**Kick-off: two-station arc welding cell**

Small fabrication shops can't find enough welders for repeat batches of brackets and frames. They need a ready-made robotic arc welding cell with two workpiece positioners. We plan 100 a year, sold through specialist welding dealers. It is a middle-priced product: cost matters, but a cell that stands idle costs the dealer more.

**Work**
- Each table carries 200 kg, with its centre of mass up to 80 mm above the table and 25 mm off its middle. Work is up to 650 mm across and 200 mm high.
- Every fillet seam must come to the flat position: 45° of tilt either way and a full turn.
- Loading height is 850 to 1,050 mm.
- The arm takes a 6 kg tool on an ISO 9409-1-50-4-M6 face, with its centre 80 mm ahead and 50 mm aside.
- The wire's tip returns within ±0.2 mm. The arm swings from table to table in 2 s.

**Site**
- Floor space is 3.7 by 2.6 m, cables included. Dealers have a 300 kg hoist, so no unit may weigh more.
- Supply is 400 V three-phase, fused at 40 A. The motion system may take 7 kW beside a bought 350 A, 15 kVA source that feeds 1.2 mm steel wire.
- Welding current must not return through gears or bearings.
- Expect spatter and grinding dust; the arm needs IP54.

**Safety**
- ISO 10218-2 applies. All motion ends within 0.5 s of an emergency stop, and nothing sags.
- Screens stand at least 2 m high and take a 500 N push at 1.1 m. The customer closes the front with an interlocked guard, which must plug into our cell.

**Making it**
We are machine builders with a welding and machining shop. Tooling must pay for itself within 200 cells, and two fitters do the final assembly.

# The design

## What the tables and the torch ask for

The hardest load is a full table at full tilt. The hardest reach is the far top edge of a 650 mm workpiece with the wire pointing straight down. These two set the positioners and the arm.

I put the table's face at 940 mm, near the middle of the loading range, and each table 880 mm to one side of the arm. The far edge then lies 1,205 mm from the waist axis and 1,140 mm high. The torch puts the wrist centre 545 mm above that point and 161 mm nearer the arm.

## Where everything stands

| Choice | Taken | Alternative | Why it loses |
|---|---|---|---|
| Stations | two separate positioners | both tables on one swinging frame | another driven axis, and two positioners of about 245 kg in one unit |
| Arm's height | on a pedestal, shoulder at 970 mm | arm on the floor, shoulder at 380 mm | the wrist centre would be 1,571 mm from the shoulder; the links give 1,262 |
| Table support | cradle held at both ends | overhung from the tilt drive | 2.8 kN × 0.246 m = 690 N·m of steady moment on one reducer's bearings |
| Torch cable | through forearm and wrist | outside the arm | it winds round the wrist on a seam that runs all round |

With the pedestal the same point is √(874² + 715²) = 1,129 mm from the shoulder. The links are 620 mm and √(610² + 200²) = 642 mm. The source stands in front and the controller behind, so the two tables set the width.

## Eight ratings against eight loads

Arm masses are estimates until the first arm is weighed.

| Axis | Holding load, N·m | Continuous / peak, N·m |
|---|---|---|
| Waist | acceleration only | 420 / 1,200 |
| Shoulder | about 400, stretched level | 550 / 1,500 |
| Elbow | about 130 | 240 / 612 |
| Roll | about 16 | 70 / 210 |
| Bend | about 16 | 17.9 / 52 |
| Twist | 6 × 9.81 × 0.05 = 3 | 17 / 49 |
| Tilt | 388 | 412 / 1,029 |
| Turn | 200 × 9.81 × 0.025 × sin 65° = 44 | 412 / 1,029 |

Tilt: the work acts 185 mm above the axis, the 46 kg disc 98 mm above it, and the 7.5 kg motor hangs 90 mm below. That gives 363 N·m at 65°. Hub, reducer and cradle add about 4, and the 25 mm offset adds 21.

Cycloidal reducers carry the waist, shoulder, elbow and tables; hollow strain wave units carry the wrist axes. Six 1.5 kW motors of one size drive the waist, the shoulder and both positioners.

The waist has a gear pair ahead of its hollow reducer. Its 0.2 mm of play at 76 mm radius, through 32.5:1, is 0.12 mm at the wrist's full reach.

## A table that tilts but can't bind

The tilt reducer's paired angular contact bearings locate the cradle. The far end runs in a self-aligning bearing whose outer ring slides, so a slightly crooked frame doesn't load it. Shims bring the two brackets into line. Both brackets share one outside shape and differ in core and machining.

At 65° the disc clears the upright's top edge by 92 − 140 sin 65° + 120 cos 65° = 16 mm. The range stops there.

## Getting 350 A back to the source

A 3 mm laminate cup and a sleeve round each screw insulate the table's hub from its reducer. A 50 × 20 mm brush bears on the disc's milled underside: 350 A over 10 cm² is 35 A/cm².

## Wire, hose and leads through the joints

The 24 mm weld hose, two motor leads and the arm's harness rise through a 48 mm tube in the waist. The hose then loops behind the elbow to the feeder. From there the 17 mm torch cable runs straight through the 29 mm roll tube, hangs in a slack bow along the forearm and passes the wrist's 18.5 mm bore. A frameless twist motor keeps that bore free. The twist motor's lead coils round the bend axis, so its cores only bend.

Positioner cables lie on the floor and rise inside the uprights. Whoever loads a table could trip over them, so before release ramped steel covers must go over all floor cables, inside the screens and out, wherever people walk. For that the cables must first be laid anew in straight lanes: some now cross, and some slope down from the controller's glands, where no straight cover fits. The turn motor's lead and the weld return go on through the hollow trunnion.

## An arm that must stop

Each motor has a spring-applied brake. On a stop the drives ramp down under power, the brakes grip, and only then does the torque go off. Two contactors and a two-channel relay board cut the power.

The waist also has a hard stop. The drive's peak is 1,200 / 0.121 = 9.9 kN there. The 18 mm pin yields at 750 MPa × 573 mm³ / 34.5 mm = 12.5 kN. It bends in an overrun and is then renewed.

## What a hundred a year allows

I chose patterns over dies and moulds; their payback is still open.

| Pieces | Material | Process | What it asks of the shape |
|---|---|---|---|
| Base, brackets | cast iron | sand casting, milling | draft, 2.5 mm of stock |
| Turret, cradle | ductile iron | sand casting, milling | the same |
| Lower arm, elbow, forearm, wrist | aluminium A356 | sand casting, milling | cores; steel rings under the large joints' screws |
| Pedestal, frames, posts, skirts | steel S235 | cut plate, sawn sections, welding | the arm's seat and the brackets' threads finished after welding |
| Table disc | steel S235 | plasma cutting, milling both faces | faces parallel within 0.1 mm |
| Waist gears | steel 16MnCr5 | hobbing, case-hardening | room for the hob to run out |
| Hubs, trunnion, tool flange | steel C45 | turning | round shapes |
| Stop pin | 42CrMo4 | turning | tempered, so that it bends |
| Roll and wrist caps, forearm covers, driven pulleys | aluminium 6061 | turning, milling | |
| Table insulator | phenolic laminate | turning | |
| Cabinet shell, door | steel DC01 | laser, brake | two bends in the shell, a flat door |
| Screens | polycarbonate | routing | 9 mm holes for M6, for heat growth |
| Shoulder cover | PA12 | powder printing | no mould |

Bought: motors, reducers, bearings, belts, torch, feeder, source, drives, safety controller, switchgear and pendant.

## Putting it together, and apart again

1. Weld and coat the posts, pedestal, frames and cabinet; coat the skirts. Hang the screens between the posts, then screw the skirts on from outside.
2. Build the turret on its base and set it on the pedestal. Add the shoulder drive, lower arm, elbow and forearm.
3. Build the wrist as a module, then close the fork. Add the tool flange, torch, feeder and hose holders.
4. Fit each cradle to its tilt drive, then the tail bracket, turn drive, hub and disc.
5. Lay the cables, set the zeros with a gauge in paired 3 mm holes, and test the stops.

The twist brake wears. It comes out rearward on its plate while motor and encoder stay in place.

## Does it meet the brief?

| Target | Verdict |
|---|---|
| 200 kg per table | met: 388 of 412 N·m at 65°, 321 at the 45° asked |
| 650 × 200 mm work | met: 760 mm disc; 1,129 of 1,262 mm reach |
| 45° tilt, full turn | met: ±65°, ±360° |
| Loading height | met: 940 mm, in 850 to 1,050 |
| 6 kg tool, ISO face | face met; load not shown: the tool takes 6 × 9.81 × 0.218 = 12.8 of the bend axis's 17.9 N·m. The wrist must be weighed and the torch cable's drag measured; if they take more than the rest, a larger bend motor is needed |
| ±0.2 mm | to be tested |
| Swing in 2 s | about 1.3 s by estimate; to be tested |
| Floor 3.7 × 2.6 m | met: 3.28 × 2.34 m with cables; their covers may add up to 0.42 × 0.26 m |
| 300 kg units | met by estimate: heaviest about 245 kg |
| 40 A supply, 7 kW motion | not shown: 22 + 10 = 32 A holds for 7 kW at unity power factor, but the motors' ratings add up to over 10 kW. The cycle's real draw must be worked out, and capped by the controller if too high |
| Current path | insulated; to be tested |
| Screens 2 m high | met: 2.2 m |
| 500 N push | posts: 500 N × 1.03 m / 10,200 mm³ = 50 of 235 MPa at the cable hole; the 6 mm panels are too limp to take it in bending over 1.94 m at the sides and 1.43 m at the rear, so they need a rail, or a sum of the pull on their screws; then panels, feet and anchors to be tested |
| Front guard plugs in | met: socket on each button box |
| Stop in 0.5 s | to be tested |
| Nothing sags | met by estimate: the bend brake, with the least reserve, holds 0.4 × 80 = 32 N·m against 16 |
| IP54, spatter | not met: the elbow cover's open 34 mm hole needs a plug; then to be tested |
| ISO 10218-2 | not met while the floor cables lie bare; then to be tested |
| Little idle time | not met: the cell stands still while both tables are loaded; the buyer's answer is open |
| Middle price, tooling payback | not costed; parts, hours and the patterns' share over 200 cells must be summed |
| Two fitters | to be tried on the first cell, with the hoist |

Still open before release:
- Nothing parts the stations, so both tables are loaded while the cell stands still. The brief ranks idle time above cost, so before release I need the buyer's answer: will that do, or shall I lay the cell out anew with parted, separately guarded stations, at a higher price? As it stands, the arm's elbow and hose swing out over the other table and would strike a dividing screen.
- Past about 80° of wrist bend the torch cable goes below the 150 mm radius at which the wire takes no set. Weld programs must stay under that angle.
- The hose loop tightens at the ends of the shoulder's and elbow's ranges. The controller's zones must keep it off tables and screens, and its least radius there must be worked out.
- Only the waist has a hard stop. The drives' safe position monitoring watches the other ranges, except the twist, which only the controller limits. All these limits must be set and proven.
- The forearm's lower cheek may hide a shrinkage void, so first castings are X-rayed. A void would call for a chill or a riser there.
- The side screens start 130 mm above the floor and the rear ones 295 mm. With nothing below them light would pass, and a person could crawl in at the rear, so fixed steel skirts reach down to 12 mm. Where cables pass, the skirts are notched up to 100 mm above the floor. Before release I must check how much light and how far a hand gets through these notches, and the controller's cooling with the skirts on.
- The floor cables lie bare. The model still lacks their covers, and its stations are still unparted.

design.py (build123d, millimetres) builds the pieces and their assembly, and ends with product, the parts list, where each made piece names the folder of its shop programs. Its other words: bodies: what moves as one, the first standing still; joins: how the copies of a body hold; joints: a tree, each at 0 in the pose drawn; couples: gears, screws, belts and cables; cables: drawn only; order: each copy with the way it comes from, and how far; show: about six seconds of the product at work; stands: false if it is held, hung or bolted down; mounted: what a wall, door or bench holds; carries: the load of its use; yearly: how many are made in a year; spec: the ratings, loads, sizes and flows of such a product; drives: what moves each axis; tools: tool points with their payload; tolerances: datums, sizes and fits that matter, by piece. Part 1 of 5:

FILE: design.py
"""Two-station arc welding cell: a six-axis hollow-wrist arm, two tilting positioners, controller, welding source and screens."""
import functools
import math
from collections import defaultdict, namedtuple

from build123d import *

# ---------------------------------------------------------------- axes and links
PEDESTAL_H = 590
J2_OUT, J2_UP = 170, 380  # shoulder axis from the middle of the arm's foot
LOWER_ARM_L = 620
J4_UP, FOREARM_L = 200, 610  # roll axis above the elbow axis; elbow axis to wrist centre
LEAN, RISE = 43, 3
STATION_X, TILT_H = 880, 835
STOCK, DRAFT, LEAD = 2.5, 1.2, 0.8  # castings: machining stock, degrees of draft; lead-in of a seat
CLEAR = {3: 3.4, 4: 4.5, 5: 5.5, 6: 6.6, 8: 9, 10: 11, 12: 13.5}  # ISO 273 clearance holes
PITCH = {3: 0.5, 4: 0.7, 5: 0.8, 6: 1, 8: 1.25, 10: 1.5, 12: 1.75, 20: 2.5}
CAP_HEAD = {3: (5.5, 2.5), 4: (7, 3), 5: (8.5, 4), 6: (10, 5), 8: (13, 6), 10: (16, 8), 12: (18, 10)}  # ISO 4762 head, key
UP = (Align.CENTER, Align.CENTER, Align.MIN)


# ---------------------------------------------------------------- work planes and features
def top(x=0, y=0, z=0):
    return Plane((x, y, z), (1, 0, 0), (0, 0, 1))


def bottom(x=0, y=0, z=0):
    return Plane((x, y, z), (1, 0, 0), (0, 0, -1))


def right(x=0, y=0, z=0):
    return Plane((x, y, z), (0, 1, 0), (1, 0, 0))


def left(x=0, y=0, z=0):
    return Plane((x, y, z), (0, -1, 0), (-1, 0, 0))


def front(x=0, y=0, z=0):
    return Plane((x, y, z), (1, 0, 0), (0, -1, 0))


def back(x=0, y=0, z=0):
    return Plane((x, y, z), (-1, 0, 0), (0, 1, 0))


def polar(r, angle):
    return r * math.cos(math.radians(angle)), r * math.sin(math.radians(angle))


def bolt_circle(pcd, count, start=0):
    return [polar(pcd / 2, start + k * 360 / count) for k in range(count)]


def corners(x, y):
    return [(x, y), (-x, y), (-x, -y), (x, -y)]


def outline(points):
    """A sketch through corners (x, y) or (x, y, radius)."""
    turns = []
    for k, point in enumerate(points):
        before, here, after = (Vector(*p[:2]) for p in (points[k - 1], point, points[(k + 1) % len(points)]))
        u, v, radius = (before - here).normalized(), (after - here).normalized(), point[2] if len(point) > 2 else 0
        half = math.radians(u.get_angle(v)) / 2
        reach = radius / math.tan(half)
        turns.append((here + u * reach, here + (u + v).normalized() * (radius / math.sin(half) - radius) if radius else None, here + v * reach))
    with BuildSketch() as sketch:
        with BuildLine():
            for k, (start, middle, end) in enumerate(turns):
                if (start - turns[k - 1][2]).length > 1e-6:
                    Line(turns[k - 1][2], start)
                if middle is not None:
                    ThreePointArc(start, middle, end)
        make_face()
    face = sketch.sketch.face()
    return Sketch([face if face.normal_at().Z > 0 else -face])


def rounded(x0, y0, x1, y1, radius=0):
    return outline([(x0, y0, radius), (x1, y0, radius), (x1, y1, radius), (x0, y1, radius)])


def octagon(across, cut):
    a, b = across / 2, across / 2 - cut
    return outline([(a, -b), (a, b), (b, a), (-b, a), (-a, b), (-a, -b), (-b, -a), (b, -a)])


def pad(sketch, at, height, taper=0, mode=Mode.ADD):
    """Extrudes a sketch from a work plane; a negative height goes down."""
    face = (at * sketch).face()
    extrude(face if height > 0 else -face, abs(height), taper=taper, mode=mode)


def turned(points, at=Plane.XY, mode=Mode.ADD):
    """Revolves an outline of (radius, height) corners about a work plane's normal."""
    revolve(at.location * (Plane.XZ * outline(points)), Axis(at.origin, at.z_dir), mode=mode)


def ring(points):
    with BuildPart() as blank:
        turned(points)
    return blank.part


def lean_off(at):
    """Drafts a casting's end face on both sides of the parting, which runs along the work plane's x axis."""
    for way in (1, -1):
        split(bisect_by=Plane(at.origin, at.x_dir, at.z_dir + at.y_dir * way * math.tan(math.radians(DRAFT))), keep=Keep.BOTTOM)


def drum(d, z0, z1, at=Plane.XY, points=((0, 0),), mode=Mode.ADD):
    with Locations(at.offset(z0)):
        with Locations(*points):
            Cylinder(d / 2, z1 - z0, align=UP, mode=mode)


def hollow(d, z0, z1, at=Plane.XY, points=((0, 0),)):
    drum(d, z0, z1, at, points, Mode.SUBTRACT)


# Machined features. Each lies on a work plane that faces the tool, goes "depth" below it and clears "over" above it.
Facing = namedtuple("Facing", "what at")
Bore = namedtuple("Bore", "what at d depth over lead", defaults=(0, 0))
Mouth = namedtuple("Mouth", "what at d lead", defaults=(LEAD,))  # the lead-in of a bore that is cut from its other end
Pocket = namedtuple("Pocket", "what at sketch depth over", defaults=(0,))
Holes = namedtuple("Holes", "what at points d depth kind head", defaults=("drill", None))  # kind: drill, tap, ream; head: counterbore (d, height)
Port = namedtuple("Port", "what at depth")  # a drilled way, tapped at its mouth for an M8 plug
Rim = namedtuple("Rim", "what at size slots", defaults=((),))  # the broken edge round the face on a work plane, or round the slots at these points of it
SHEET_EDGE, PLATE_EDGE, PLASMA_EDGE = 0.3, 0.5, 1  # how far the edges that a hand meets are broken
PORT_D, PORT_THREAD, MARK_D = 6.8, 14, 3
LIGHT_PRESS, HEAVY_PRESS, SLIDING = 0.02, 0.09, 0.03  # interference of ground pins and rings, and of turned pieces; play of a pin or ring that slides
Pin = namedtuple("Pin", "d length seat")  # seat: how deep it is pressed in
LINK_PIN, WRIST_PIN, FOOT_PIN, DISC_PIN = Pin(8, 20, 12), Pin(4, 10, 7), Pin(10, 24, 13), Pin(12, 24, 16)


def rim_wires(skin, rim):
    face = skin.filter_by(rim.at).filter_by(lambda face: abs(rim.at.to_local_coords(face.center()).Z) < 0.01).sort_by(SortBy.AREA)[-1]
    return [face.inner_wires().sort_by_distance(rim.at.from_local_coords(Vector(*point)))[0] for point in rim.slots] or [face.outer_wire()]


def machine(cuts):
    for cut in cuts:
        if isinstance(cut, Facing):
            split(bisect_by=cut.at, keep=Keep.BOTTOM)
        elif isinstance(cut, Rim):
            chamfer([edge for wire in rim_wires(faces(), cut) for edge in wire.edges()], cut.size)
        elif isinstance(cut, Pocket):
            pad(cut.sketch, cut.at.offset(-cut.depth), cut.depth + cut.over, mode=Mode.SUBTRACT)
        elif isinstance(cut, Holes):
            hollow(cut.d, -cut.depth, 0, cut.at, cut.points)
            if cut.head:
                hollow(cut.head[0], 0, cut.head[1], cut.at, cut.points)
        elif isinstance(cut, Port):
            hollow(PORT_D, -cut.depth, 0, cut.at)
            hollow(8, -PORT_THREAD, 0, cut.at)
        elif isinstance(cut, Mouth):
            turned([(0, -cut.lead), (cut.d / 2, -cut.lead), (cut.d / 2 + cut.lead, 0), (0, 0)], cut.at, Mode.SUBTRACT)
        elif cut.lead:
            r = cut.d / 2
            turned([(0, -cut.depth), (r, -cut.depth), (r, -cut.lead), (r + cut.lead, 0), (0, 0)], cut.at, Mode.SUBTRACT)
        else:
            hollow(cut.d, -cut.depth, cut.over, cut.at)


def plate_rims(thickness, size=PLATE_EDGE):
    return [Rim("lower edge", bottom(), size), Rim("upper edge", top(z=thickness), size)]


def zero_mark(at, depth=3):
    """One of the two holes, one on each link, that take the mastering gauge when an axis stands at its zero."""
    return Holes("zero mark", at, [(0, 0)], MARK_D, depth)


def pin_seats(face, points, pin, depth=None):
    return Holes("dowel pins", face, points, pin.d - LIGHT_PRESS, depth or pin.seat + 1, "ream")


def clocking_slot(pin, x):
    """A slot along x, for a pin that only clocks a piece which a spigot or another pin centres."""
    half = (pin.d + SLIDING) / 2
    return rounded(x - half - 1.5, -half, x + half + 1.5, half, half)


def pin_slot(face, point, pin):
    """A radial slot in an output flange, for the pin that clocks its link."""
    with BuildSketch(face) as slot:
        with Locations(point):
            SlotOverall(pin.d + 1, pin.d + SLIDING, rotation=math.degrees(math.atan2(point[1], point[0])))
    extrude(slot.sketch, pin.seat - pin.length - 1, mode=Mode.SUBTRACT)


def tapped(d, points, z0, z1, male=False):
    return [{"male": male, "d": d, "pitch": PITCH[d], "from": [x, y, z0], "to": [x, y, z1]} for x, y in points]


# ---------------------------------------------------------------- bought: fasteners, seals, bearings
def make_cap_screw(d, length):  # ISO 4762
    head, key = CAP_HEAD[d]
    with BuildPart() as screw:
        turned([(0, -length), (0.4 * d, -length), (d / 2, 0.1 * d - length), (d / 2, 0), (head / 2, 0), (head / 2, 0.9 * d), (head / 2 - 0.1 * d, d), (0, d)])
        with BuildSketch(Plane.XY.offset(d)):
            RegularPolygon(key / 2, 6, major_radius=False)
        extrude(amount=-0.55 * d, mode=Mode.SUBTRACT)
    return screw.part


def make_button_screw(length):  # ISO 7380 M4
    with BuildPart() as screw:
        turned([(0, -length), (1.6, -length), (2, 0.4 - length), (2, 0), (3.8, 0), (3.8, 0.4), (3, 1.5), (1.8, 2.2), (0, 2.2)])
        with BuildSketch(Plane.XY.offset(2.2)):
            RegularPolygon(1.25, 6, major_radius=False)
        extrude(amount=-1.4, mode=Mode.SUBTRACT)
    return screw.part


def make_panel_screw():  # ISO 7380-2 M6 x 12
    with BuildPart() as screw:
        turned([(0, -12), (2.4, -12), (3, -11.4), (3, 0), (6.8, 0), (6.8, 1.2), (5, 1.2), (4.2, 2.4), (2.6, 3.3), (0, 3.3)])
        with BuildSketch(Plane.XY.offset(3.3)):
            RegularPolygon(2, 6, major_radius=False)
        extrude(amount=-2.1, mode=Mode.SUBTRACT)
    return screw.part


def make_earth_stud():  # self-clinching M4 x 12; z = 0 is the sheet's far face
    with BuildPart() as stud:
        turned([(0, 0), (2, 0), (2, 11.5), (1.55, 12), (0, 12)])
    return stud.part


TOOTHED_T = 0.5


def make_toothed_washer():  # DIN 6798 A 4.3, pressed flat
    with BuildPart() as washer:
        drum(8, 0, TOOTHED_T)
        hollow(4.3, 0, TOOTHED_T)
        with PolarLocations(4, 11):
            Box(1.6, 0.4, TOOTHED_T, align=UP, mode=Mode.SUBTRACT)
    return washer.part


SUNK_HEAD = 17.9  # ISO 10642 M8


def make_countersunk_screw(length):
    with BuildPart() as screw:
        turned([(0, -length), (3.2, -length), (4, 0.8 - length), (4, 4 - SUNK_HEAD / 2), (SUNK_HEAD / 2, 0), (0, 0)])
        with BuildSketch():
            RegularPolygon(2.5, 6, major_radius=False)
        extrude(amount=-3.5, mode=Mode.SUBTRACT)
    return screw.part


def make_set_screw(d, length):  # ISO 4026
    with BuildPart() as screw:
        turned([(0, -length), (0.38 * d, -length), (d / 2, 0.12 * d - length), (d / 2, 0), (0, 0)])
        with BuildSketch():
            RegularPolygon(d / 4, 6, major_radius=False)
        extrude(amount=-d / 2, mode=Mode.SUBTRACT)
    return screw.part


def make_dowel(d, length):  # ISO 2338
    with BuildPart() as pin:
        drum(d, 0, length)
        chamfer(pin.edges().filter_by(GeomType.CIRCLE), d / 10)
    return pin.part


def make_nut(d, across, height):  # ISO 4032
    r, bevel = across / 2, across / 18
    with BuildPart() as nut:
        with BuildSketch():
            RegularPolygon(r, 6, major_radius=False)
        extrude(amount=height)
        turned([(d / 2, 0), (r, 0), (1.2 * r, bevel), (1.2 * r, height - bevel), (r, height), (d / 2, height)], mode=Mode.INTERSECT)
    return nut.part


def make_washer(bore, outer, thickness):  # ISO 7089
    with BuildPart() as washer:
        drum(outer, 0, thickness)
        hollow(bore, 0, thickness)
    return washer.part


def make_o_ring(bore, cord=2):
    with BuildPart() as ring:
        Torus((bore + cord) / 2, cord / 2)
    return ring.part


def make_shaft_seal(shaft, outer, width):  # DIN 3760 A
    r, big = shaft / 2, outer / 2
    with BuildPart() as seal:
        turned([(big, 0), (big, width), (r + 1, width), (r, 2.5), (r + 2.5, 1), (r + 3.5, width - 2), (big - 2, width - 2), (big - 2, 0)])
    return seal.part


Bearing = namedtuple("Bearing", "bore outer width balls")
WRIST_BEARING = Bearing(60, 78, 10, 20)  # 6812
TAIL_BEARING = Bearing(50, 90, 23, 10)
FLOAT = 1.5  # each stands opposite a reducer's own bearing, so its outer ring slides in its seat, with this much room at the shoulder


def make_bearing_ring(size, inner):
    """The outer ring, or the inner ring with its balls."""
    middle, ball = (size.bore + size.outer) / 4, (size.outer - size.bore) / 4
    with BuildPart() as ring:
        r0, r1 = (size.bore / 2, middle - 0.3 * ball) if inner else (middle + 0.3 * ball, size.outer / 2)
        turned([(r0, 0, 0.4), (r1, 0, 0.4), (r1, size.width, 0.4), (r0, size.width, 0.4)])
        with Locations((0, 0, size.width / 2)):
            if inner:
                with PolarLocations(middle, size.balls):
                    Sphere(ball / 2, rotation=(0, 90, 0))
            else:
                Torus(middle, ball / 2 + 0.03, mode=Mode.SUBTRACT)
    return ring.part


# ---------------------------------------------------------------- bought: servo motors with brake and absolute encoder
# The usual flanges of the 130, 80, 60 and 40 frames. The flange face is z = 0, the shaft points to +z, the key to +x and the leads to -y.
Servo = namedtuple("Servo", "side corner length flange pilot pcd bolt shaft reach key")
SERVO_130 = Servo(126, 20, 150, 12, 110, 145, 8, 22, 55, 6)
SERVO_80 = Servo(80, 11, 160, 8, 70, 90, 6, 19, 35, 6)
SERVO_60 = Servo(60, 8, 125, 7, 50, 70, 5, 14, 30, 5)
SERVO_40 = Servo(40, 5, 105, 5, 30, 46, 4, 8, 25, 3)
SERVO_PILOT_H, KEY_PROUD = 3, 0.4  # the key stands 0.4 of its width above the shaft
RIB_W, RIB_H, RIB_REACH, GLAND_L, SOCKET_L = 36, 18, 80, 38, 8  # terminal rib of the largest motor
SHORT_RIB, PLUG_END = 36, 88  # on the arm the rib ends in a socket, and its keyed plug lies on the motor's back
ELBOW_LEADS = [(-31, -107), (-122, -91)]  # where the plugs of the elbow motor hang: along the motor, below it
PLUG_L = 26


def servo_bolts(size):
    return bolt_circle(size.pcd, 4, 45)


def make_servo_case(size, gland=0):
    half, end = size.side / 2, -size.length
    with BuildPart() as case:
        pad(octagon(size.side, size.corner), top(z=end), size.length - size.flange)
        chamfer(case.faces().sort_by(Axis.Z)[0].edges(), size.side / 40)
        hollow(CAP_HEAD[size.bolt][0] + 1.5, end, -size.flange, points=servo_bolts(size))  # ways for the screws
        pad(octagon(size.side, size.corner / 4), top(z=-size.flange), size.flange)
        turned([(0, 0), (size.pilot / 2, 0), (size.pilot / 2, SERVO_PILOT_H - 0.5), (size.pilot / 2 - 0.5, SERVO_PILOT_H), (0, SERVO_PILOT_H)])
        hollow(CLEAR[size.bolt], -size.flange, 0, points=servo_bolts(size))
        hollow(0.55 * size.side + 1, 0.55 * end - 0.3, -size.flange - 4.7)  # rotor
        hollow(0.7 * size.side + 1, 0.72 * end - 0.3, 0.68 * end + 0.3)  # brake disc
        hollow(0.4 * size.side + 1, 0.9 * end - 0.3, 0.88 * end + 0.3)  # encoder disc
        hollow(size.shaft + 0.1, 0.9 * end, SERVO_PILOT_H)
        if size is SERVO_130:
            pad(rounded(-RIB_W / 2, -RIB_REACH if gland else -SHORT_RIB, RIB_W / 2, 32, 3), top(z=end - RIB_H), RIB_H + 20)
            hollow(0.4 * size.side + 1, 0.9 * end - 0.3, 0.88 * end + 0.3)
            hollow(size.shaft + 0.1, 0.9 * end, 0.8 * end)
            outlet, r, plug = front(z=end - RIB_H / 2), (RIB_H - 1) / 2, SHORT_RIB + SOCKET_L
            if gland:
                drum(2 * r, RIB_REACH, RIB_REACH + gland, outlet)
            else:
                turned([(0, SHORT_RIB), (r - 1, SHORT_RIB), (r - 1, plug), (r, plug), (r, PLUG_END - 8), (r - 3, PLUG_END), (0, PLUG_END)], outlet)
        elif size is SERVO_80:
            pad(rounded(-15, -102, 15, -62, 5), front(y=1 - half), 11)  # brake terminal
            (z1, y1), (z2, y2) = ELBOW_LEADS
            drum(6, half - 1, -y1, front(z=z1))
            drum(6, half - 1, half + 14, front(z=z2 - 21))
            drum(7, z2 - 25, z2 + 4, top(y=-half - 12))
            drum(6, half + 12, -y2, front(z=z2))
            for z, y in ELBOW_LEADS:  # keyed plugs
                turned([(0, 0), (4, 0), (8, 6), (8, PLUG_L - 3), (6, PLUG_L), (0, PLUG_L)], front(y=y, z=z))
        else:
            pad(rounded(-9, -7, 9, 7, 2), top(z=end - SOCKET_L), SOCKET_L)  # socket
    return case.part


def make_servo_rotor(size):
    end = -size.length
    with BuildPart() as rotor:
        drum(size.shaft, 0.9 * end, size.reach)
        chamfer(rotor.faces().sort_by(Axis.Z)[-1].edges(), 0.5)
        drum(0.55 * size.side, 0.55 * end, -size.flange - 5)
        drum(0.7 * size.side, 0.72 * end, 0.68 * end)
        drum(0.4 * size.side, 0.9 * end, 0.88 * end)
        with BuildSketch(right(z=0.62 * size.reach)):  # DIN 6885 key
            SlotOverall(0.6 * size.reach, size.key, rotation=90)
        extrude(amount=size.shaft / 2 + KEY_PROUD * size.key)
        if size.shaft > 15:  # DIN 332 centre thread
            hollow(6, size.reach - 18, size.reach)
    return rotor.part


def keyway_reach(size):
    return size.shaft / 2 + KEY_PROUD * size.key + 0.3


def keyed_bore(size, z0, z1):
    hollow(size.shaft, z0, z1)
    pad(rounded(0, -size.key / 2, keyway_reach(size), size.key / 2), top(z=z0), z1 - z0, mode=Mode.SUBTRACT)


# ---------------------------------------------------------------- bought: cycloidal reducers
# The case's flange seats on z = 0 with its pilot below; the carrier's face looks to +z.
# The grease room is closed by the O-ring, the motor's shaft seal, and liquid gasket on the carrier's face and the motor's flange.
Cycloid = namedtuple("Cycloid", "outer flange pcd bolt pilot depth body face carrier out_pcd out_angles out_bolt pin_angle")
CYCLOID_60 = Cycloid(183, 14, 168, 8, 150, 26, 150, 38, 134, 108, range(90, 450, 30), 10, 285)
CYCLOID_42 = Cycloid(159, 14, 147, 6, 130, 26, 132, 41, 118, 92, range(90, 450, 40), 10, None)
CYCLOID_25 = Cycloid(133, 12, 123, 5, 110, 25, 111, 38, 94, 72, range(90, 450, 40), 8, 270)
CYCLOID_TILT = CYCLOID_42._replace(out_angles=[group + 26 * k for group in (51, 231) for k in range(4)], pin_angle=0)  # two cranks, with the screws in two groups between them
REGISTER, PILOT_PLAY = 2, 0.06  # how deep a link sits over an output flange; how far a case's pilot is under its H7 seat
RING_Z, GEAR_GRIP = -9, 10  # O-ring in the pilot; web of the input gear under its screw


def case_bolts(size):
    return bolt_circle(size.pcd, 12)


def carrier_bolts(size):
    return [polar(size.out_pcd / 2, angle) for angle in size.out_angles]


def link_pin(size):
    """Where the link's pin stands, seen from the carrier."""
    return [polar(size.out_pcd / 2, 180 - size.pin_angle)]


def grease_port(face, depth):
    """The inlet, through the link that closes the carrier's middle. The outlet lies behind the reducer, ahead of the motor's seal."""
    return Holes("grease port", face, [(0, 0)], 8, depth, "tap")


def make_cycloid_case(size):
    inner, low, high, pilot = size.carrier / 2 + 0.3, 0.3 - size.depth, size.face - 3, (size.pilot - PILOT_PLAY) / 2
    with BuildPart() as case:
        turned([(inner - 3, low + 1.4), (18.3, low + 1.4), (18.3, low), (pilot - 1, low), (pilot, low + 1), (pilot, RING_Z - 1.4), (pilot - 1.6, RING_Z - 1.4), (pilot - 1.6, RING_Z + 1.4),
                (pilot, RING_Z + 1.4), (pilot, 0), (size.outer / 2, 0), (size.outer / 2, size.flange), (size.body / 2, size.flange), (size.body / 2, high), (inner, high),
                (inner, 20), (inner - 8, 20), (inner - 8, -4), (inner - 3, -4)])
        hollow(CLEAR[size.bolt], 0, size.flange, points=case_bolts(size))
    return case.part


def make_cycloid_carrier(size):
    r = size.carrier / 2
    with BuildPart() as carrier:
        turned([(19, 2 - size.depth), (r - 3, 2 - size.depth), (r - 3, -4.1), (r - 8, -4.1), (r - 8, 20.1), (r, 20.1), (r, size.face - 0.6), (r - 0.6, size.face), (19, size.face)])
        hollow(size.out_bolt, size.face - 18, size.face, points=carrier_bolts(size))
        if size.pin_angle is not None:
            pin_slot(top(z=size.face), polar(size.out_pcd / 2, size.pin_angle), LINK_PIN)
    return carrier.part


# The tilt reducer's two angular contact bearings stand back to back and locate the cradle. The tail bearing, 0.5 m away, floats and aligns itself:
# it takes no moment, and half of the 2.8 kN of cradle, table and work.
MAIN_BEARING, MAIN_BEARING_Z = Bearing(95, 120, 13, 24), (-21, 8)
MAIN_SHOULDERS, MAIN_ROOM = (102, 112), 22  # diameters of the carrier's and the case's shoulders; half the height of the room between them


def make_tilt_case():
    with BuildPart() as case:
        add(make_cycloid_case(CYCLOID_TILT))
        hollow(MAIN_SHOULDERS[1], -MAIN_ROOM, MAIN_ROOM)
        for z in MAIN_BEARING_Z:
            hollow(MAIN_BEARING.outer, z, z + MAIN_BEARING.width)
    return case.part


def make_tilt_carrier():
    seat, shoulder, rim = MAIN_BEARING.bore / 2, MAIN_SHOULDERS[0] / 2, MAIN_BEARING.outer / 2
    with BuildPart() as carrier:
        add(make_cycloid_carrier(CYCLOID_TILT))
        for r, low, high in ((shoulder, -MAIN_ROOM, MAIN_ROOM), *[(seat, z, z + MAIN_BEARING.width) for z in MAIN_BEARING_Z]):
            turned([(r, low), (rim, low), (rim, high), (r, high)], mode=Mode.SUBTRACT)
    return carrier.part


def make_cycloid_input(size, motor, gap):
    """The input gear, for a motor whose flange lies gap below the seat."""
    tip = motor.reach - gap
    hub = max(tip + 4, 3 - size.depth)
    with BuildPart() as gear:
        turned([(0, 8 - gap), (16, 8 - gap), (17, 9 - gap), (17, hub), (12, hub + 6), (12, size.face - 14), (18, size.face - 13), (18, size.face - 5), (0, size.face - 5)])
        keyed_bore(motor, 8 - gap, tip)
        hollow(CLEAR[6], tip, tip + GEAR_GRIP)
        hollow(12, tip + GEAR_GRIP, size.face)
    return gear.part


# The hollow waist reducer, with heights from the arm's foot.
WAIST_SEAT, WAIST_FLANGE, WAIST_TOP = 92, (132, 148), 160
WAIST_CARRIER, WAIST_PILOT, WAIST_OUTER, WAIST_BORE, SLEEVE_D = 160, 188, 222, 58, 72
WAIST_CASE_BOLTS, WAIST_CARRIER_BOLTS, WHEEL_BOLTS = bolt_circle(206, 8, 22.5), bolt_circle(120, 6), bolt_circle(86, 6)
WHEEL_Z, WAIST_RING_Z, WAIST_PIN_R = 166, 154, 60


def make_waist_case():
    (low, high), r, pilot = WAIST_FLANGE, WAIST_CARRIER / 2 + 0.3, (WAIST_PILOT - PILOT_PLAY) / 2
    with BuildPart() as case:
        turned([(r, WAIST_SEAT + 4), (93, WAIST_SEAT + 4), (93, low), (WAIST_OUTER / 2, low), (WAIST_OUTER / 2, high), (pilot, high), (pilot, WAIST_RING_Z - 1.4), (pilot - 1.6, WAIST_RING_Z - 1.4),
                (pilot - 1.6, WAIST_RING_Z + 1.4), (pilot, WAIST_RING_Z + 1.4), (pilot, WAIST_TOP - 1), (pilot - 1, WAIST_TOP), (50.3, WAIST_TOP), (50.3, 157), (r, 157), (r, 142), (r - 8, 142), (r - 8, 116), (r, 116)])
        hollow(CLEAR[10], low, high, points=WAIST_CASE_BOLTS)
    return case.part


def make_waist_carrier():
    r, sleeve = WAIST_CARRIER / 2, SLEEVE_D / 2
    with BuildPart() as carrier:
        turned([(WAIST_BORE / 2, WAIST_SEAT), (r - 0.6, WAIST_SEAT), (r, WAIST_SEAT + 0.6), (r, 115.9), (r - 8, 115.9), (r - 8, 142.1), (r, 142.1), (r, 155), (sleeve + 0.05, 155),
                (sleeve + 0.05, 140.1), (sleeve + 4.3, 140.1), (sleeve + 4.3, 125.9), (WAIST_BORE / 2, 125.9)])
        hollow(12, WAIST_SEAT, WAIST_SEAT + 20, points=WAIST_CARRIER_BOLTS)
        pin_slot(bottom(z=WAIST_SEAT), (0, WAIST_PIN_R), LINK_PIN)
    return carrier.part


def make_waist_sleeve():
    r = SLEEVE_D / 2
    with BuildPart() as sleeve:
        turned([(WAIST_BORE / 2, 126), (r + 4, 126), (r + 4, 140), (r, 140), (r, 156), (50, 156), (50, WHEEL_Z), (r, WHEEL_Z), (r, WHEEL_Z + 9), (r - 1, WHEEL_Z + 10), (WAIST_BORE / 2, WHEEL_Z + 10)])
        hollow(5, 156, WHEEL_Z, points=WHEEL_BOLTS)
    return sleeve.part


# ---------------------------------------------------------------- bought: hollow strain wave units
# The flange's lower face is z = 0; the output looks to +z and the input end to -z.
Wave = namedtuple("Wave", "outer flange pcd bolt body depth face end bore shaft output out_pcd out_count out_bolt input in_pcd in_bolt")
WAVE_32 = Wave(147, 11, 132, 5, 115, 32.5, 25, 39.5, 36, 44, 97, 72, 12, 5, 54, 45, 4)
WAVE_20 = Wave(95, 8, 84, 3, 74, 25.5, 19, 31.5, 21, 26, 62, 46, 8, 4, 34, 27.5, 3)


def wave_bolts(size):
    return bolt_circle(size.pcd, 12, 15)


def output_bolts(size):
    return bolt_circle(size.out_pcd, size.out_count, 180 / size.out_count)


def output_pin(size):
    return 0, -size.out_pcd / 2


def input_bolts(size):
    return bolt_circle(size.in_pcd, 6)


def make_wave_housing(size):
    r, out = size.body / 2, size.output / 2
    with BuildPart() as case:
        turned([(size.shaft / 2 + 0.05, -size.depth), (r - 0.8, -size.depth), (r, 0.8 - size.depth), (r, 0), (size.outer / 2, 0), (size.outer / 2, size.flange), (r, size.flange), (r, size.face - 3.8),
                (r - 0.8, size.face - 3), (out + 0.05, size.face - 3), (out + 0.05, 10.1), (out + 3.1, 7), (out + 0.05, 3.9), (out + 0.05, 2), (size.shaft / 2 + 0.05, 2),
                (size.shaft / 2 + 0.05, -5.9), (out - 5.7, -5.9), (out - 5.7, -16.1), (size.shaft / 2 + 0.05, -16.1)])
        hollow(CLEAR[size.bolt], 0, size.flange, points=wave_bolts(size))
    return case.part


def make_wave_output(size):
    out = size.output / 2
    with BuildPart() as disc:
        turned([(size.shaft / 2 + 0.45, 2.3), (out, 2.3), (out, 4), (out + 3, 7), (out, 10), (out, size.face - 0.5), (out - 0.5, size.face), (size.shaft / 2 + 0.45, size.face)])
        hollow(size.out_bolt, size.face - 2.5 * size.out_bolt, size.face, points=output_bolts(size))
        pin_slot(top(z=size.face), output_pin(size), WRIST_PIN)
    return disc.part


def make_wave_input(size):
    r, cam = size.shaft / 2, size.output / 2 - 6
    with BuildPart() as shaft:
        turned([(size.bore / 2, -size.end), (size.input / 2 - 0.4, -size.end), (size.input / 2, 0.4 - size.end), (size.input / 2, -size.depth - 0.2), (r, -size.depth - 0.2), (r, -16), (cam, -16), (cam, -6), (r, -6),
                (r, size.face - 1), (size.bore / 2, size.face - 1)])
        hollow(size.in_bolt, -size.end, -size.depth - 0.2, points=input_bolts(size))
    return shaft.part


# ---------------------------------------------------------------- belts and pulleys, HTD 5M, 9 wide
BELT_PITCH, BELT_W, BELT_BACK, BELT_LAND = 5, 9, 1.17, 0.57
BELT_TOOTH = [(-1.55, 0), (-0.9, 1.7), (0.9, 1.7), (1.55, 0)]  # along the belt, depth
GROOVE_W, GROOVE_DEPTH, PULLEY_FACE, PULLEY_HUB = 3.2, 2.2, 10.6, 7
Belt = namedtuple("Belt", "teeth wheel pinion")  # wheel at the origin, motor pulley on +x
ROLL_BELT, BEND_BELT = Belt(70, 40, 24), Belt(146, 32, 20)


def pitch_radius(teeth):
    return teeth * BELT_PITCH / (2 * math.pi)


def belt_centres(belt):
    r1, r2, span = pitch_radius(belt.wheel), pitch_radius(belt.pinion), belt.teeth * BELT_PITCH / 2
    for _ in range(20):
        a = math.asin((r1 - r2) / span)
        span = (belt.teeth * BELT_PITCH - r1 * (math.pi + 2 * a) - r2 * (math.pi - 2 * a)) / (2 * math.cos(a))
    return span


def belt_point(belt, s, h):
    """The point s along the loop, clockwise from the top of the wheel, and h outside the pitch line."""
    r1, r2, span = pitch_radius(belt.wheel), pitch_radius(belt.pinion), belt_centres(belt)
    a = math.asin((r1 - r2) / span)
    run, wrap = span * math.cos(a), r2 * (math.pi - 2 * a)
    if s < run:
        return (r1 + h) * math.sin(a) + s * math.cos(a), (r1 + h) * math.cos(a) - s * math.sin(a)
    if s < run + wrap:
        t = math.pi / 2 - a - (s - run) / r2
        return span + (r2 + h) * math.cos(t), (r2 + h) * math.sin(t)
    s -= run + wrap
    if s < run:
        return span + (r2 + h) * math.sin(a) - s * math.cos(a), -(r2 + h) * math.cos(a) - s * math.sin(a)
    t = a - math.pi / 2 - (s - run) / r1
    return (r1 + h) * math.cos(t), (r1 + h) * math.sin(t)


def belt_phases(belt):
    """The angles of one groove of the wheel and one of the motor pulley."""
    span = belt_centres(belt)
    teeth = [belt_point(belt, (k + 0.5) * BELT_PITCH, 0) for k in range(belt.teeth)]
    (x1, y1), (x2, y2) = min(teeth), max(teeth)
    return math.degrees(math.atan2(y1, x1)), math.degrees(math.atan2(y2, x2 - span))


def belt_band(belt, wheel, pinion):
    """The outline round two circles on the pulleys' axes."""
    span = belt_centres(belt)
    a = math.degrees(math.acos((wheel - pinion) / span))
    (x1, y1), (x2, y2) = polar(wheel, a), polar(pinion, a)
    with BuildSketch() as band:
        with BuildLine():
            Line((x1, -y1), (span + x2, -y2))
            ThreePointArc((span + x2, -y2), (span + pinion, 0), (span + x2, y2))
            Line((span + x2, y2), (x1, y1))
            ThreePointArc((x1, y1), (-wheel, 0), (x1, -y1))
        make_face()
    return band.sketch


def make_belt(belt):
    inside = [belt_point(belt, (k + 0.5) * BELT_PITCH + u, -BELT_LAND - depth) for k in range(belt.teeth) for u, depth in BELT_TOOTH]
    with BuildPart() as loop:
        with BuildSketch(Plane.XY.offset(-BELT_W / 2)):
            add(belt_band(belt, pitch_radius(belt.wheel) + BELT_BACK, pitch_radius(belt.pinion) + BELT_BACK))
            Polygon(*inside[::-1], align=None, mode=Mode.SUBTRACT)
        extrude(amount=BELT_W)
    return loop.part


def tip_radius(teeth):
    return pitch_radius(teeth) - BELT_LAND


def pulley_grooves(teeth, z0, z1):
    with BuildSketch(Plane.XY.offset(z0)) as grooves:
        with PolarLocations(tip_radius(teeth), teeth):
            SlotOverall(2 * GROOVE_DEPTH, GROOVE_W)
    extrude(grooves.sketch, z1 - z0, mode=Mode.SUBTRACT)


def make_motor_pulley(teeth, motor):
    """Flanged, with keyway and set screw; the middle of its teeth is z = 0 and its hub looks to -z."""
    half, r = PULLEY_FACE / 2, tip_radius(teeth)
    with BuildPart() as pulley:
        drum(2 * r, -half, half)
        pulley_grooves(teeth, -half, half)
        drum(2 * r + 5, half, half + 1)
        drum(2 * r + 5, -half - 1, -half)
        drum(motor.shaft + 12, -half - 1 - PULLEY_HUB, -half - 1)
        keyed_bore(motor, -half - 1 - PULLEY_HUB, half + 1)
        hollow(4, 0, 20, back(z=-half - 1 - PULLEY_HUB / 2))
    return pulley.part


# ---------------------------------------------------------------- bought: holders of the weld hose; z = 0 under the foot, the hose along x
HOSE_D, HOSE_POST, HOSE_FOOT, HOSE_BOLTS = 24, 70, (64, 26, 4), [(-23, 0), (23, 0)]
GUIDE_BORE, GUIDE_CORD, GUIDE_TURN = 40, 12, -25


def hose_post(height):
    length, width, thickness = HOSE_FOOT
    pad(rounded(-length / 2, -width / 2, length / 2, width / 2, 5), top(), thickness)
    hollow(CLEAR[6], 0, thickness, points=HOSE_BOLTS)
    turned([(0, thickness), (11, thickness), (9, height - 8), (5, height), (0, height)])


def make_hose_clamp():
    """A hinged ring whose rubber lining grips the hose."""
    with BuildPart() as clamp:
        hose_post(HOSE_POST - HOSE_D / 2 - 4)
        drum(HOSE_D + 20, -12, 12, right(z=HOSE_POST))
        hollow(HOSE_D, -12, 12, right(z=HOSE_POST))
    return clamp.part


def make_hose_guide():
    """A hinged ring through which the hose slides."""
    with BuildPart() as guide:
        hose_post(HOSE_POST - (GUIDE_BORE + GUIDE_CORD) / 2)
        with Locations(right(z=HOSE_POST).rotated((0, 0, GUIDE_TURN))):
            Torus((GUIDE_BORE + GUIDE_CORD) / 2, GUIDE_CORD / 2)
    return guide.part


# ---------------------------------------------------------------- base: z = 0 on the pedestal
FOOT_ACROSS, FOOT_CUT, FOOT_H, FOOT_BOLT_Z = 384, 62, 36, 22
FOOT_BOLTS, FOOT_HEAD_D = corners(162, 124) + corners(124, 162), 20
DRUM_D, DRUM_H, DRUM_WALL, DECK_LOW, DECK_TOP = 290, 174, 11, 72, WAIST_SEAT + REGISTER
BOX_HALF, BOX_END, BOX_H, PLATE_Z = 88, 214, 158, 92  # connector box
PLATE_HALF, PLATE_T, PLATE_BOLTS = (76, 48), 4.76, corners(68, 40)
TUBE_D, TUBE_BORE, WAIST_TUBE_SEAT = 54, 48, 14
# The turret's padded dog meets a pin of tempered 42CrMo4 (750 MPa) in the drum at 167 degrees each way. The drive's peak is 9.9 kN there, and the pin first yields at 12.5 kN.
# An overrun at full speed, reach and payload (400 J) bends it by 31 degrees against 729 N m, in 17 mm of travel and with 14 mm of it still above the dog's edge; it is then renewed.
STOP_R, STOP_PIN, STOP_BOSS = 121, Pin(18, 89, 40), (44, 50)  # boss: diameter, underside
DOG, DOG_R, DOG_SEAT, BUFFER = (28, 16, 50), 120, 26, (14, 14, 4)  # DIN 6880 key steel, in a slot of the turret; a pad
FOOT_PINS, WAIST_MARK_X, RAW_DECK = [(-165, 0), (165, 0)], 138, DECK_TOP + STOCK
SIDE_SLOT = (18, 8, 5, 80, 68)  # groove in each side of the foot but the rear: height, width, depth, cutter, half travel
PLATE_FACE = back(y=BOX_END, z=PLATE_Z)


def base_outside():
    r, lean = DRUM_D / 2, DRUM_H * math.tan(math.radians(DRAFT)) / 2
    with BuildPart() as base:
        pad(octagon(FOOT_ACROSS, FOOT_CUT), top(z=-STOCK), FOOT_H + STOCK, DRAFT)
        turned([(0, 0), (r + 14, 0), (r + 13, FOOT_H), (r + lean, FOOT_H, 9), (r - lean, DRUM_H + STOCK), (0, DRUM_H + STOCK)])
        pad(rounded(-BOX_HALF - 2, 60, BOX_HALF + 2, BOX_END + 2 * STOCK + 1, 8), top(z=-STOCK), BOX_H + STOCK, DRAFT)
    return base.part


@functools.cache
def base_casting():
    inner = DRUM_D / 2 - DRUM_WALL
    with BuildPart() as base:
        add(base_outside())
        turned([(0, DECK_TOP + STOCK), (inner - 3, DECK_TOP + STOCK), (inner - 1, DRUM_H + STOCK), (0, DRUM_H + STOCK)], mode=Mode.SUBTRACT)  # room of the reducer
        turned([(0, -STOCK), (inner + 2, -STOCK), (inner, DECK_LOW + 6, 10), (90, DECK_LOW + 6, 6), (82, DECK_LOW - STOCK), (TUBE_BORE / 2, DECK_LOW - STOCK), (TUBE_BORE / 2 - 1, DECK_TOP + STOCK), (0, DECK_TOP + STOCK)],
               mode=Mode.SUBTRACT)
        pad(rounded(12 - BOX_HALF, DRUM_D / 2 + 3, BOX_HALF - 12, BOX_END - 8, 8), top(z=-STOCK), BOX_H - 8, DRAFT, Mode.SUBTRACT)
        pad(rounded(-45, 100, 45, 170, 8), top(z=-STOCK), 58, DRAFT, Mode.SUBTRACT)  # way of the harness
        drum(STOP_BOSS[0], STOP_BOSS[1], RAW_DECK, points=[(0, STOP_R)])
    return base.part


BASE_PIN = pin_seats(top(z=WAIST_SEAT), [(0, -WAIST_PIN_R)], LINK_PIN)
BASE_CUTS = [
    Facing("foot", bottom()),
    Holes("locating hole", bottom(), FOOT_PINS[:1], FOOT_PIN.d + SLIDING, FOOT_PIN.length - FOOT_PIN.seat + 2, "ream"),
    Pocket("locating slot", bottom(), clocking_slot(FOOT_PIN, FOOT_PINS[1][0]), FOOT_PIN.length - FOOT_PIN.seat + 2),
    Bore("face under the carrier screws", bottom(z=DECK_LOW), 150, 0, 6),
    Facing("rim of the drum", top(z=DRUM_H)),
    Rim("edge of the drum", top(z=DRUM_H), PLATE_EDGE),
    Bore("deck", top(z=DECK_TOP), WAIST_PILOT + 12, 0, 5),
    Bore("register of the carrier", top(z=DECK_TOP), WAIST_CARRIER, REGISTER, lead=0.5),
    Bore("seat of the cable tube", top(z=WAIST_SEAT), TUBE_D, WAIST_TUBE_SEAT, lead=LEAD),
    Holes("carrier screws", top(z=WAIST_SEAT), WAIST_CARRIER_BOLTS, CLEAR[12], WAIST_SEAT - DECK_LOW),
    BASE_PIN,
    Holes("stop pin", top(z=RAW_DECK), [(0, STOP_R)], STOP_PIN.d, STOP_PIN.seat, "ream"),
    zero_mark(top(WAIST_MARK_X, 0, DRUM_H), 6),
    Holes("foot screws", bottom(), FOOT_BOLTS, CLEAR[12], FOOT_H),
    Holes("heads of the foot screws", top(z=FOOT_H), FOOT_BOLTS, FOOT_HEAD_D, FOOT_H - FOOT_BOLT_Z, "flat"),
    *[Mouth("head of a foot screw", top(x, y, FOOT_H), FOOT_HEAD_D, PLATE_EDGE) for x, y in FOOT_BOLTS],
    Facing("face of the connector box", PLATE_FACE),
    Rim("edge of the connector box", PLATE_FACE, PLATE_EDGE),
    Pocket("window", PLATE_FACE, rounded(-60, -32, 60, 32, 10), 13),
    Holes("plate screws", PLATE_FACE, PLATE_BOLTS, 4, 11, "tap"),
]

FOOT_CLAMPS = Holes("clamping holes", top(z=FOOT_H), corners(143, 143), CLEAR[6], FOOT_H + STOCK)
DRAINS = Holes("drains", top(z=DECK_TOP + STOCK), bolt_circle(216, 4, 45), CLEAR[6], DECK_TOP + STOCK - DECK_LOW)


def make_base():
    height, width, depth, cutter, travel = SIDE_SLOT
    with BuildPart() as base:
        add(base_casting())
        machine([FOOT_CLAMPS, DRAINS, *BASE_CUTS])
        machine([Mouth("clamping hole", top(x, y, FOOT_H), FOOT_CLAMPS.d, PLATE_EDGE) for x, y in FOOT_CLAMPS.points])
        with BuildSketch(Plane.XY.offset(height - width / 2)):
            with PolarLocations(FOOT_ACROSS / 2 - depth + cutter / 2, 3, start_angle=180, angular_range=270):
                SlotCenterToCenter(2 * travel, cutter, rotation=90)
        extrude(amount=width, mode=Mode.SUBTRACT)
        sides = [faces().sort_by_distance((*polar(FOOT_ACROSS / 2, angle), height + width))[0] for angle in (180, 270, 360)]
        chamfer([edge for side in sides for edge in side.inner_wires()[0].edges()], SHEET_EDGE)  # the grooves are deburred
    return base.part


WAIST_TUBE_L = 128
WAIST_TUBE = [(TUBE_BORE / 2, 0), (TUBE_D / 2 - 0.6, 0), ((TUBE_D + HEAVY_PRESS) / 2, 1.5), ((TUBE_D + HEAVY_PRESS) / 2, WAIST_TUBE_SEAT), (TUBE_D / 2, WAIST_TUBE_SEAT + 1), (TUBE_D / 2, WAIST_TUBE_L - 2.5), (TUBE_D / 2 - 1, WAIST_TUBE_L),
              (TUBE_BORE / 2, WAIST_TUBE_L)]


def make_waist_tube():  # hardened and ground where the seal's lip runs
    with BuildPart() as tube:
        turned(WAIST_TUBE)
    return tube.part


STOP_PIN_R = (STOP_PIN.d + 0.04) / 2  # s6
STOP_PIN_SECTION = [(0, 0), (STOP_PIN_R - 0.6, 0), (STOP_PIN_R, 1.5), (STOP_PIN_R, STOP_PIN.length - 1.5), (STOP_PIN_R - 0.6, STOP_PIN.length), (0, STOP_PIN.length)]
DOG_CUTS = [Holes("screw", bottom(), [(0, 0)], CLEAR[6], DOG[2])]


def make_stop_pin():
    with BuildPart() as pin:
        turned(STOP_PIN_SECTION)
    return pin.part


def make_stop_dog():
    with BuildPart() as dog:
        Box(*DOG, align=UP)
        machine(DOG_CUTS)
    return dog.part


def make_waist_buffer():
    with BuildPart() as buffer:
        Box(*BUFFER, align=UP)
    return buffer.part


Socket = namedtuple("Socket", "x flange screws barrel hole")
POWER_SOCKET, ENCODER_SOCKET = Socket(-30, 50.8, 39.7, 44.5, 42), Socket(32, 44.5, 34.9, 38, 36)  # MIL-DTL-5015 shells 28 and 24, which can't be mixed up
SOCKETS, SOCKET_BACK, SOCKET_OUT = {"Harness socket": POWER_SOCKET, "Encoder socket": ENCODER_SOCKET}, 14, 52
SOCKET_TAPS = [(size.x + u, v) for size in SOCKETS.values() for u, v in corners(size.screws / 2, size.screws / 2)]


def make_connector_plate():
    with BuildPart() as plate:
        pad(rounded(-PLATE_HALF[0], -PLATE_HALF[1], *PLATE_HALF, 6), top(), PLATE_T)
        hollow(CLEAR[4], 0, PLATE_T, points=PLATE_BOLTS)
        for size in SOCKETS.values():
            hollow(size.hole, 0, PLATE_T, points=[(size.x, 0)])
        hollow(4, 0, PLATE_T, points=SOCKET_TAPS)
    return plate.part


def make_harness_socket(size):  # flange socket with its keyed plug
    half, r, tail = size.flange / 2, size.barrel / 2, size.hole / 2 - 0.5
    with BuildPart() as socket:
        pad(rounded(-half, -half, half, half, 4), top(), 3)
        hollow(CLEAR[4], 0, 3, points=corners(size.screws / 2, size.screws / 2))
        turned([(0, -SOCKET_BACK), (tail, -SOCKET_BACK), (tail, 3), (r, 3), (r, 12), (r + 1.2, 13), (r + 1.2, 28), (r - 3, 30), (r - 3, 42), (11, SOCKET_OUT), (0, SOCKET_OUT)])
    return socket.part


# ---------------------------------------------------------------- turret: the same origin as the base
SKIRT_D, SKIRT_Z, BOSS_D, ROOF_Z, DOME_Z = 330, (176, 192), 256, 192, 204
MODULE, WHEEL_TEETH, PINION_TEETH, GEAR_W, BACKLASH = 2, 76, 22, 20, 0.1
J1_MOTOR_Y, J1_MOTOR_Z = MODULE * (WHEEL_TEETH + PINION_TEETH) / 2, 222
SEAL = (TUBE_D, 70, 8)
BARREL_D, BARREL_X, BARREL_BORE, J2_BULKHEAD, J2_SEAT_X = 200, (-88, 100), 178, 46, -55
J2_SEAT, J2_MOTOR = left(J2_SEAT_X, -J2_OUT, J2_UP), left(J2_SEAT_X + J2_BULKHEAD, -J2_OUT, J2_UP)
J2_COVER_FACE, J2_COVER_BOLTS = right(BARREL_X[1], -J2_OUT, J2_UP), bolt_circle(189, 3, 60)
NECK_BLEND = [(-1, 12), (9, 5), (32, -7)]  # foot of the neck: height above the skirt, flare


def barrel_back(angle):
    """A work plane on the barrel's bulkhead, so many degrees above the rear; its x axis runs round the barrel."""
    return Plane((-20, -J2_OUT, J2_UP), (0, *polar(1, angle + 90)), (0, *polar(1, angle))).offset(BARREL_D / 2)


HOSE_PAD = barrel_back(15).offset(2)


def turret_outside():
    (low, high), boss = SKIRT_Z, BOSS_D / 2
    with BuildPart() as turret:
        turned([(0, WAIST_FLANGE[1] - STOCK), (boss - 1, WAIST_FLANGE[1] - STOCK), (boss, low), (SKIRT_D / 2, low), (SKIRT_D / 2 - 0.5, high, 3), (boss + 4, high, 8), (boss - 8, DOME_Z, 12), (0, DOME_Z)])
        pad(octagon(SERVO_130.side + 8, 12), top(y=J1_MOTOR_Y, z=low), J1_MOTOR_Z + STOCK - low, DRAFT)  # seat of the waist motor
        with BuildSketch(Plane.XY.offset(high - 2)) as guard:  # wall beside the waist motor
            Circle(150)
            Circle(139, mode=Mode.SUBTRACT)
            add(rounded(-160, -62, -66, 92), mode=Mode.INTERSECT)
        extrude(guard.sketch, 112, taper=DRAFT)
    return turret.part


@functools.cache
def turret_casting():
    (x0, x1), r, axis = BARREL_X, BARREL_D / 2, right(0, -J2_OUT, J2_UP)
    seat, motor = J2_SEAT_X - STOCK, J2_SEAT_X + J2_BULKHEAD + STOCK
    with BuildPart() as turret:
        add(turret_outside())
        with BuildSketch(Plane.XY.offset(SKIRT_Z[1] - 2)):  # neck
            add(rounded(-72, -138, 84, -48, 36))
        with BuildSketch(Plane.XY.offset(J2_UP - 50)):
            add(rounded(-80, -176, 92, -90, 30))
        loft()
        loft([top(z=SKIRT_Z[1] + rise) * rounded(-72 - flare, -138 - flare, 84 + flare, -48 + flare, 36 + flare) for rise, flare in NECK_BLEND])
        drum(BARREL_D, x0 - STOCK, x1 + STOCK, axis)
        pad(rounded(-84, -22, -46, 22, 4), front(0, -J2_OUT - r + 10, J2_UP - 6), 17)  # pad of the zero mark
        pad(rounded(-34, -15, 34, 15, 6), HOSE_PAD, -12)
        loft([top(z=DOME_Z + 2) * rounded(-61, -129, 73, -30, 27), top(z=J2_UP - 108) * rounded(-65, -148, 77, -30, 24)], mode=Mode.SUBTRACT)  # the neck is open to the rear
        turned([(0, x0 - STOCK), (94, x0 - STOCK), (94, seat), (CYCLOID_60.pilot / 2 - STOCK, seat), (CYCLOID_60.pilot / 2 - STOCK, seat + CYCLOID_60.depth), (SERVO_130.pilot / 2 - STOCK, seat + CYCLOID_60.depth),
                (SERVO_130.pilot / 2 - STOCK, motor), (BARREL_BORE / 2, motor, 3), (BARREL_BORE / 2, x1 + STOCK), (0, x1 + STOCK)], axis, Mode.SUBTRACT)
        turned([(0, WAIST_FLANGE[1] - STOCK), (WAIST_PILOT / 2 - STOCK, WAIST_FLANGE[1] - STOCK), (WAIST_PILOT / 2 - 4, ROOF_Z - STOCK, 4), (26, ROOF_Z - STOCK), (25.5, DOME_Z), (0, DOME_Z)], mode=Mode.SUBTRACT)  # gear room
    return turret.part

TURRET_CUTS = [
    Bore("face of the waist reducer", bottom(z=WAIST_FLANGE[1]), BOSS_D + 20, 0, 6),
    Bore("pilot of the waist reducer", bottom(z=WAIST_FLANGE[1]), WAIST_PILOT, 15, lead=LEAD),
    Bore("face of the seal", bottom(z=ROOF_Z), 164, 0, 5),
    Bore("seat of the seal", bottom(z=ROOF_Z), SEAL[1], SEAL[2], lead=LEAD),
    Bore("way of the cable tube", bottom(z=ROOF_Z + SEAL[2]), WAIST_BORE, 6),
    Holes("reducer screws", bottom(z=WAIST_FLANGE[1]), WAIST_CASE_BOLTS, 10, 17, "tap"),
    Pocket("slot of the stop dog", bottom(0, -DOG_R, WAIST_FLANGE[1]), rounded(-DOG[0] / 2 - 0.1, -DOG[1] / 2 - 5, DOG[0] / 2 + 0.1, DOG[1], 6), DOG_SEAT),
    Holes("dog screw", bottom(0, -DOG_R, WAIST_FLANGE[1] + DOG_SEAT), [(0, 0)], 6, 12, "tap"),
    Bore("face of the waist motor", top(0, J1_MOTOR_Y, J1_MOTOR_Z), 180, 0, 5),
    Bore("pilot of the waist motor", top(0, J1_MOTOR_Y, J1_MOTOR_Z), SERVO_130.pilot, 5, lead=LEAD),
    Bore("room of the pinion", top(0, J1_MOTOR_Y, J1_MOTOR_Z - 5), 52, J1_MOTOR_Z - 5 - WHEEL_Z + 2),
    Holes("waist motor screws", top(0, J1_MOTOR_Y, J1_MOTOR_Z), servo_bolts(SERVO_130), 8, 15, "tap"),
    Bore("end of the barrel", left(BARREL_X[0], -J2_OUT, J2_UP), BARREL_D + 20, 0, 5),
    Bore("face of the shoulder reducer", J2_SEAT, CYCLOID_60.outer + 3, 0, 5),
    Bore("pilot of the shoulder reducer", J2_SEAT, CYCLOID_60.pilot, CYCLOID_60.depth, lead=LEAD),
    Bore("pilot of the shoulder motor", J2_SEAT.offset(-CYCLOID_60.depth), SERVO_130.pilot, J2_BULKHEAD - CYCLOID_60.depth + 4),
    Holes("reducer screws", J2_SEAT, case_bolts(CYCLOID_60), 8, 13, "tap"),
    Bore("face of the cover", J2_COVER_FACE, BARREL_D + 20, 0, 5),
    Bore("face of the shoulder motor", right(*J2_MOTOR.origin), 173, 0, 6),
    Mouth("pilot of the shoulder motor", right(*J2_MOTOR.origin), SERVO_130.pilot),
    Holes("shoulder motor screws", right(*J2_MOTOR.origin), servo_bolts(SERVO_130), 8, 15, "tap"),
    Holes("cover screws", J2_COVER_FACE, J2_COVER_BOLTS, 5, 10, "tap"),
]

GREASE_PORTS = Holes("grease ports", top(z=DOME_Z), [(-80, -12), (80, -12)], 8, DOME_Z - ROOF_Z + STOCK, "tap")
SHOULDER_OUTLET = Port("grease outlet", barrel_back(62), (BARREL_D - SERVO_130.pilot) / 2 + 1)
HOSE_CLAMP_TAPS = Holes("screws of the hose clamp", HOSE_PAD, HOSE_BOLTS, 6, 10, "tap")
GUARD_TIE = Holes("holes for a cable tie", left(-150), [(0, 248), (0, 276)], CLEAR[6], 12)
SKIRT_MARK, BARREL_MARK = zero_mark(top(WAIST_MARK_X, 0, SKIRT_Z[1]), SKIRT_Z[1] - SKIRT_Z[0]), zero_mark(front(-78, -J2_OUT - BARREL_D / 2 - 7, J2_UP))


def make_turret():
    with BuildPart() as turret:
        add(turret_casting())
        machine([GREASE_PORTS, *TURRET_CUTS, SHOULDER_OUTLET, HOSE_CLAMP_TAPS, GUARD_TIE, SKIRT_MARK, BARREL_MARK])
    return turret.part


def spur_teeth(teeth, z0, z1):
    """Involute teeth of 20 degrees, one of them on +x."""
    pitch, angle = MODULE * teeth / 2, math.radians(20)
    base, root, tip = pitch * math.cos(angle), pitch - 1.25 * MODULE, pitch + MODULE

    def half(r):
        a = math.acos(min(base / r, 1))
        return math.degrees((math.pi * MODULE / 2 - BACKLASH) / (2 * pitch) + math.tan(angle) - angle - math.tan(a) + a)

    start = max(base, root + 0.3 * MODULE)
    flank, foot = [start, (start + tip) / 2, tip], half(start) + math.degrees(0.2 * MODULE / root)
    with BuildSketch(Plane.XY.offset(z0)) as wheel:
        with BuildLine():
            for k in range(teeth):
                at = k * 360 / teeth
                Line(polar(root, at - foot), polar(start, at - half(start)))
                ThreePointArc(*[polar(r, at - half(r)) for r in flank])
                Line(polar(tip, at - half(tip)), polar(tip, at + half(tip)))
                ThreePointArc(*[polar(r, at + half(r)) for r in flank[::-1]])
                Polyline(polar(start, at + half(start)), polar(root, at + foot), polar(root, at + 360 / teeth - foot))
        make_face()
    extrude(wheel.sketch, z1 - z0)


WHEEL_GRIP, WHEEL_RECESS = 13, 120
WHEEL_CUTS = [Holes("screws", top(z=WHEEL_GRIP), WHEEL_BOLTS, CLEAR[5], WHEEL_GRIP)]


def make_waist_wheel():
    with BuildPart() as wheel:
        spur_teeth(WHEEL_TEETH, 0, GEAR_W)
        hollow(SLEEVE_D, 0, GEAR_W)
        hollow(WHEEL_RECESS, WHEEL_GRIP, GEAR_W)
        machine(WHEEL_CUTS)
    return wheel.part


PINION_HUB, PINION_SCREW_Z = (36, 20), -11


def make_waist_pinion():
    with BuildPart() as pinion:
        spur_teeth(PINION_TEETH, 0, GEAR_W)
        drum(PINION_HUB[0], -PINION_HUB[1], 0)
        keyed_bore(SERVO_130, -PINION_HUB[1], GEAR_W)
        hollow(6, 0, PINION_HUB[0], back(z=PINION_SCREW_Z))
    return pinion.part


COVER_SKIRT, COVER_H, COVER_CROWN, COVER_WALL, COVER_GRIP = 49, 87, 138, 3, 12
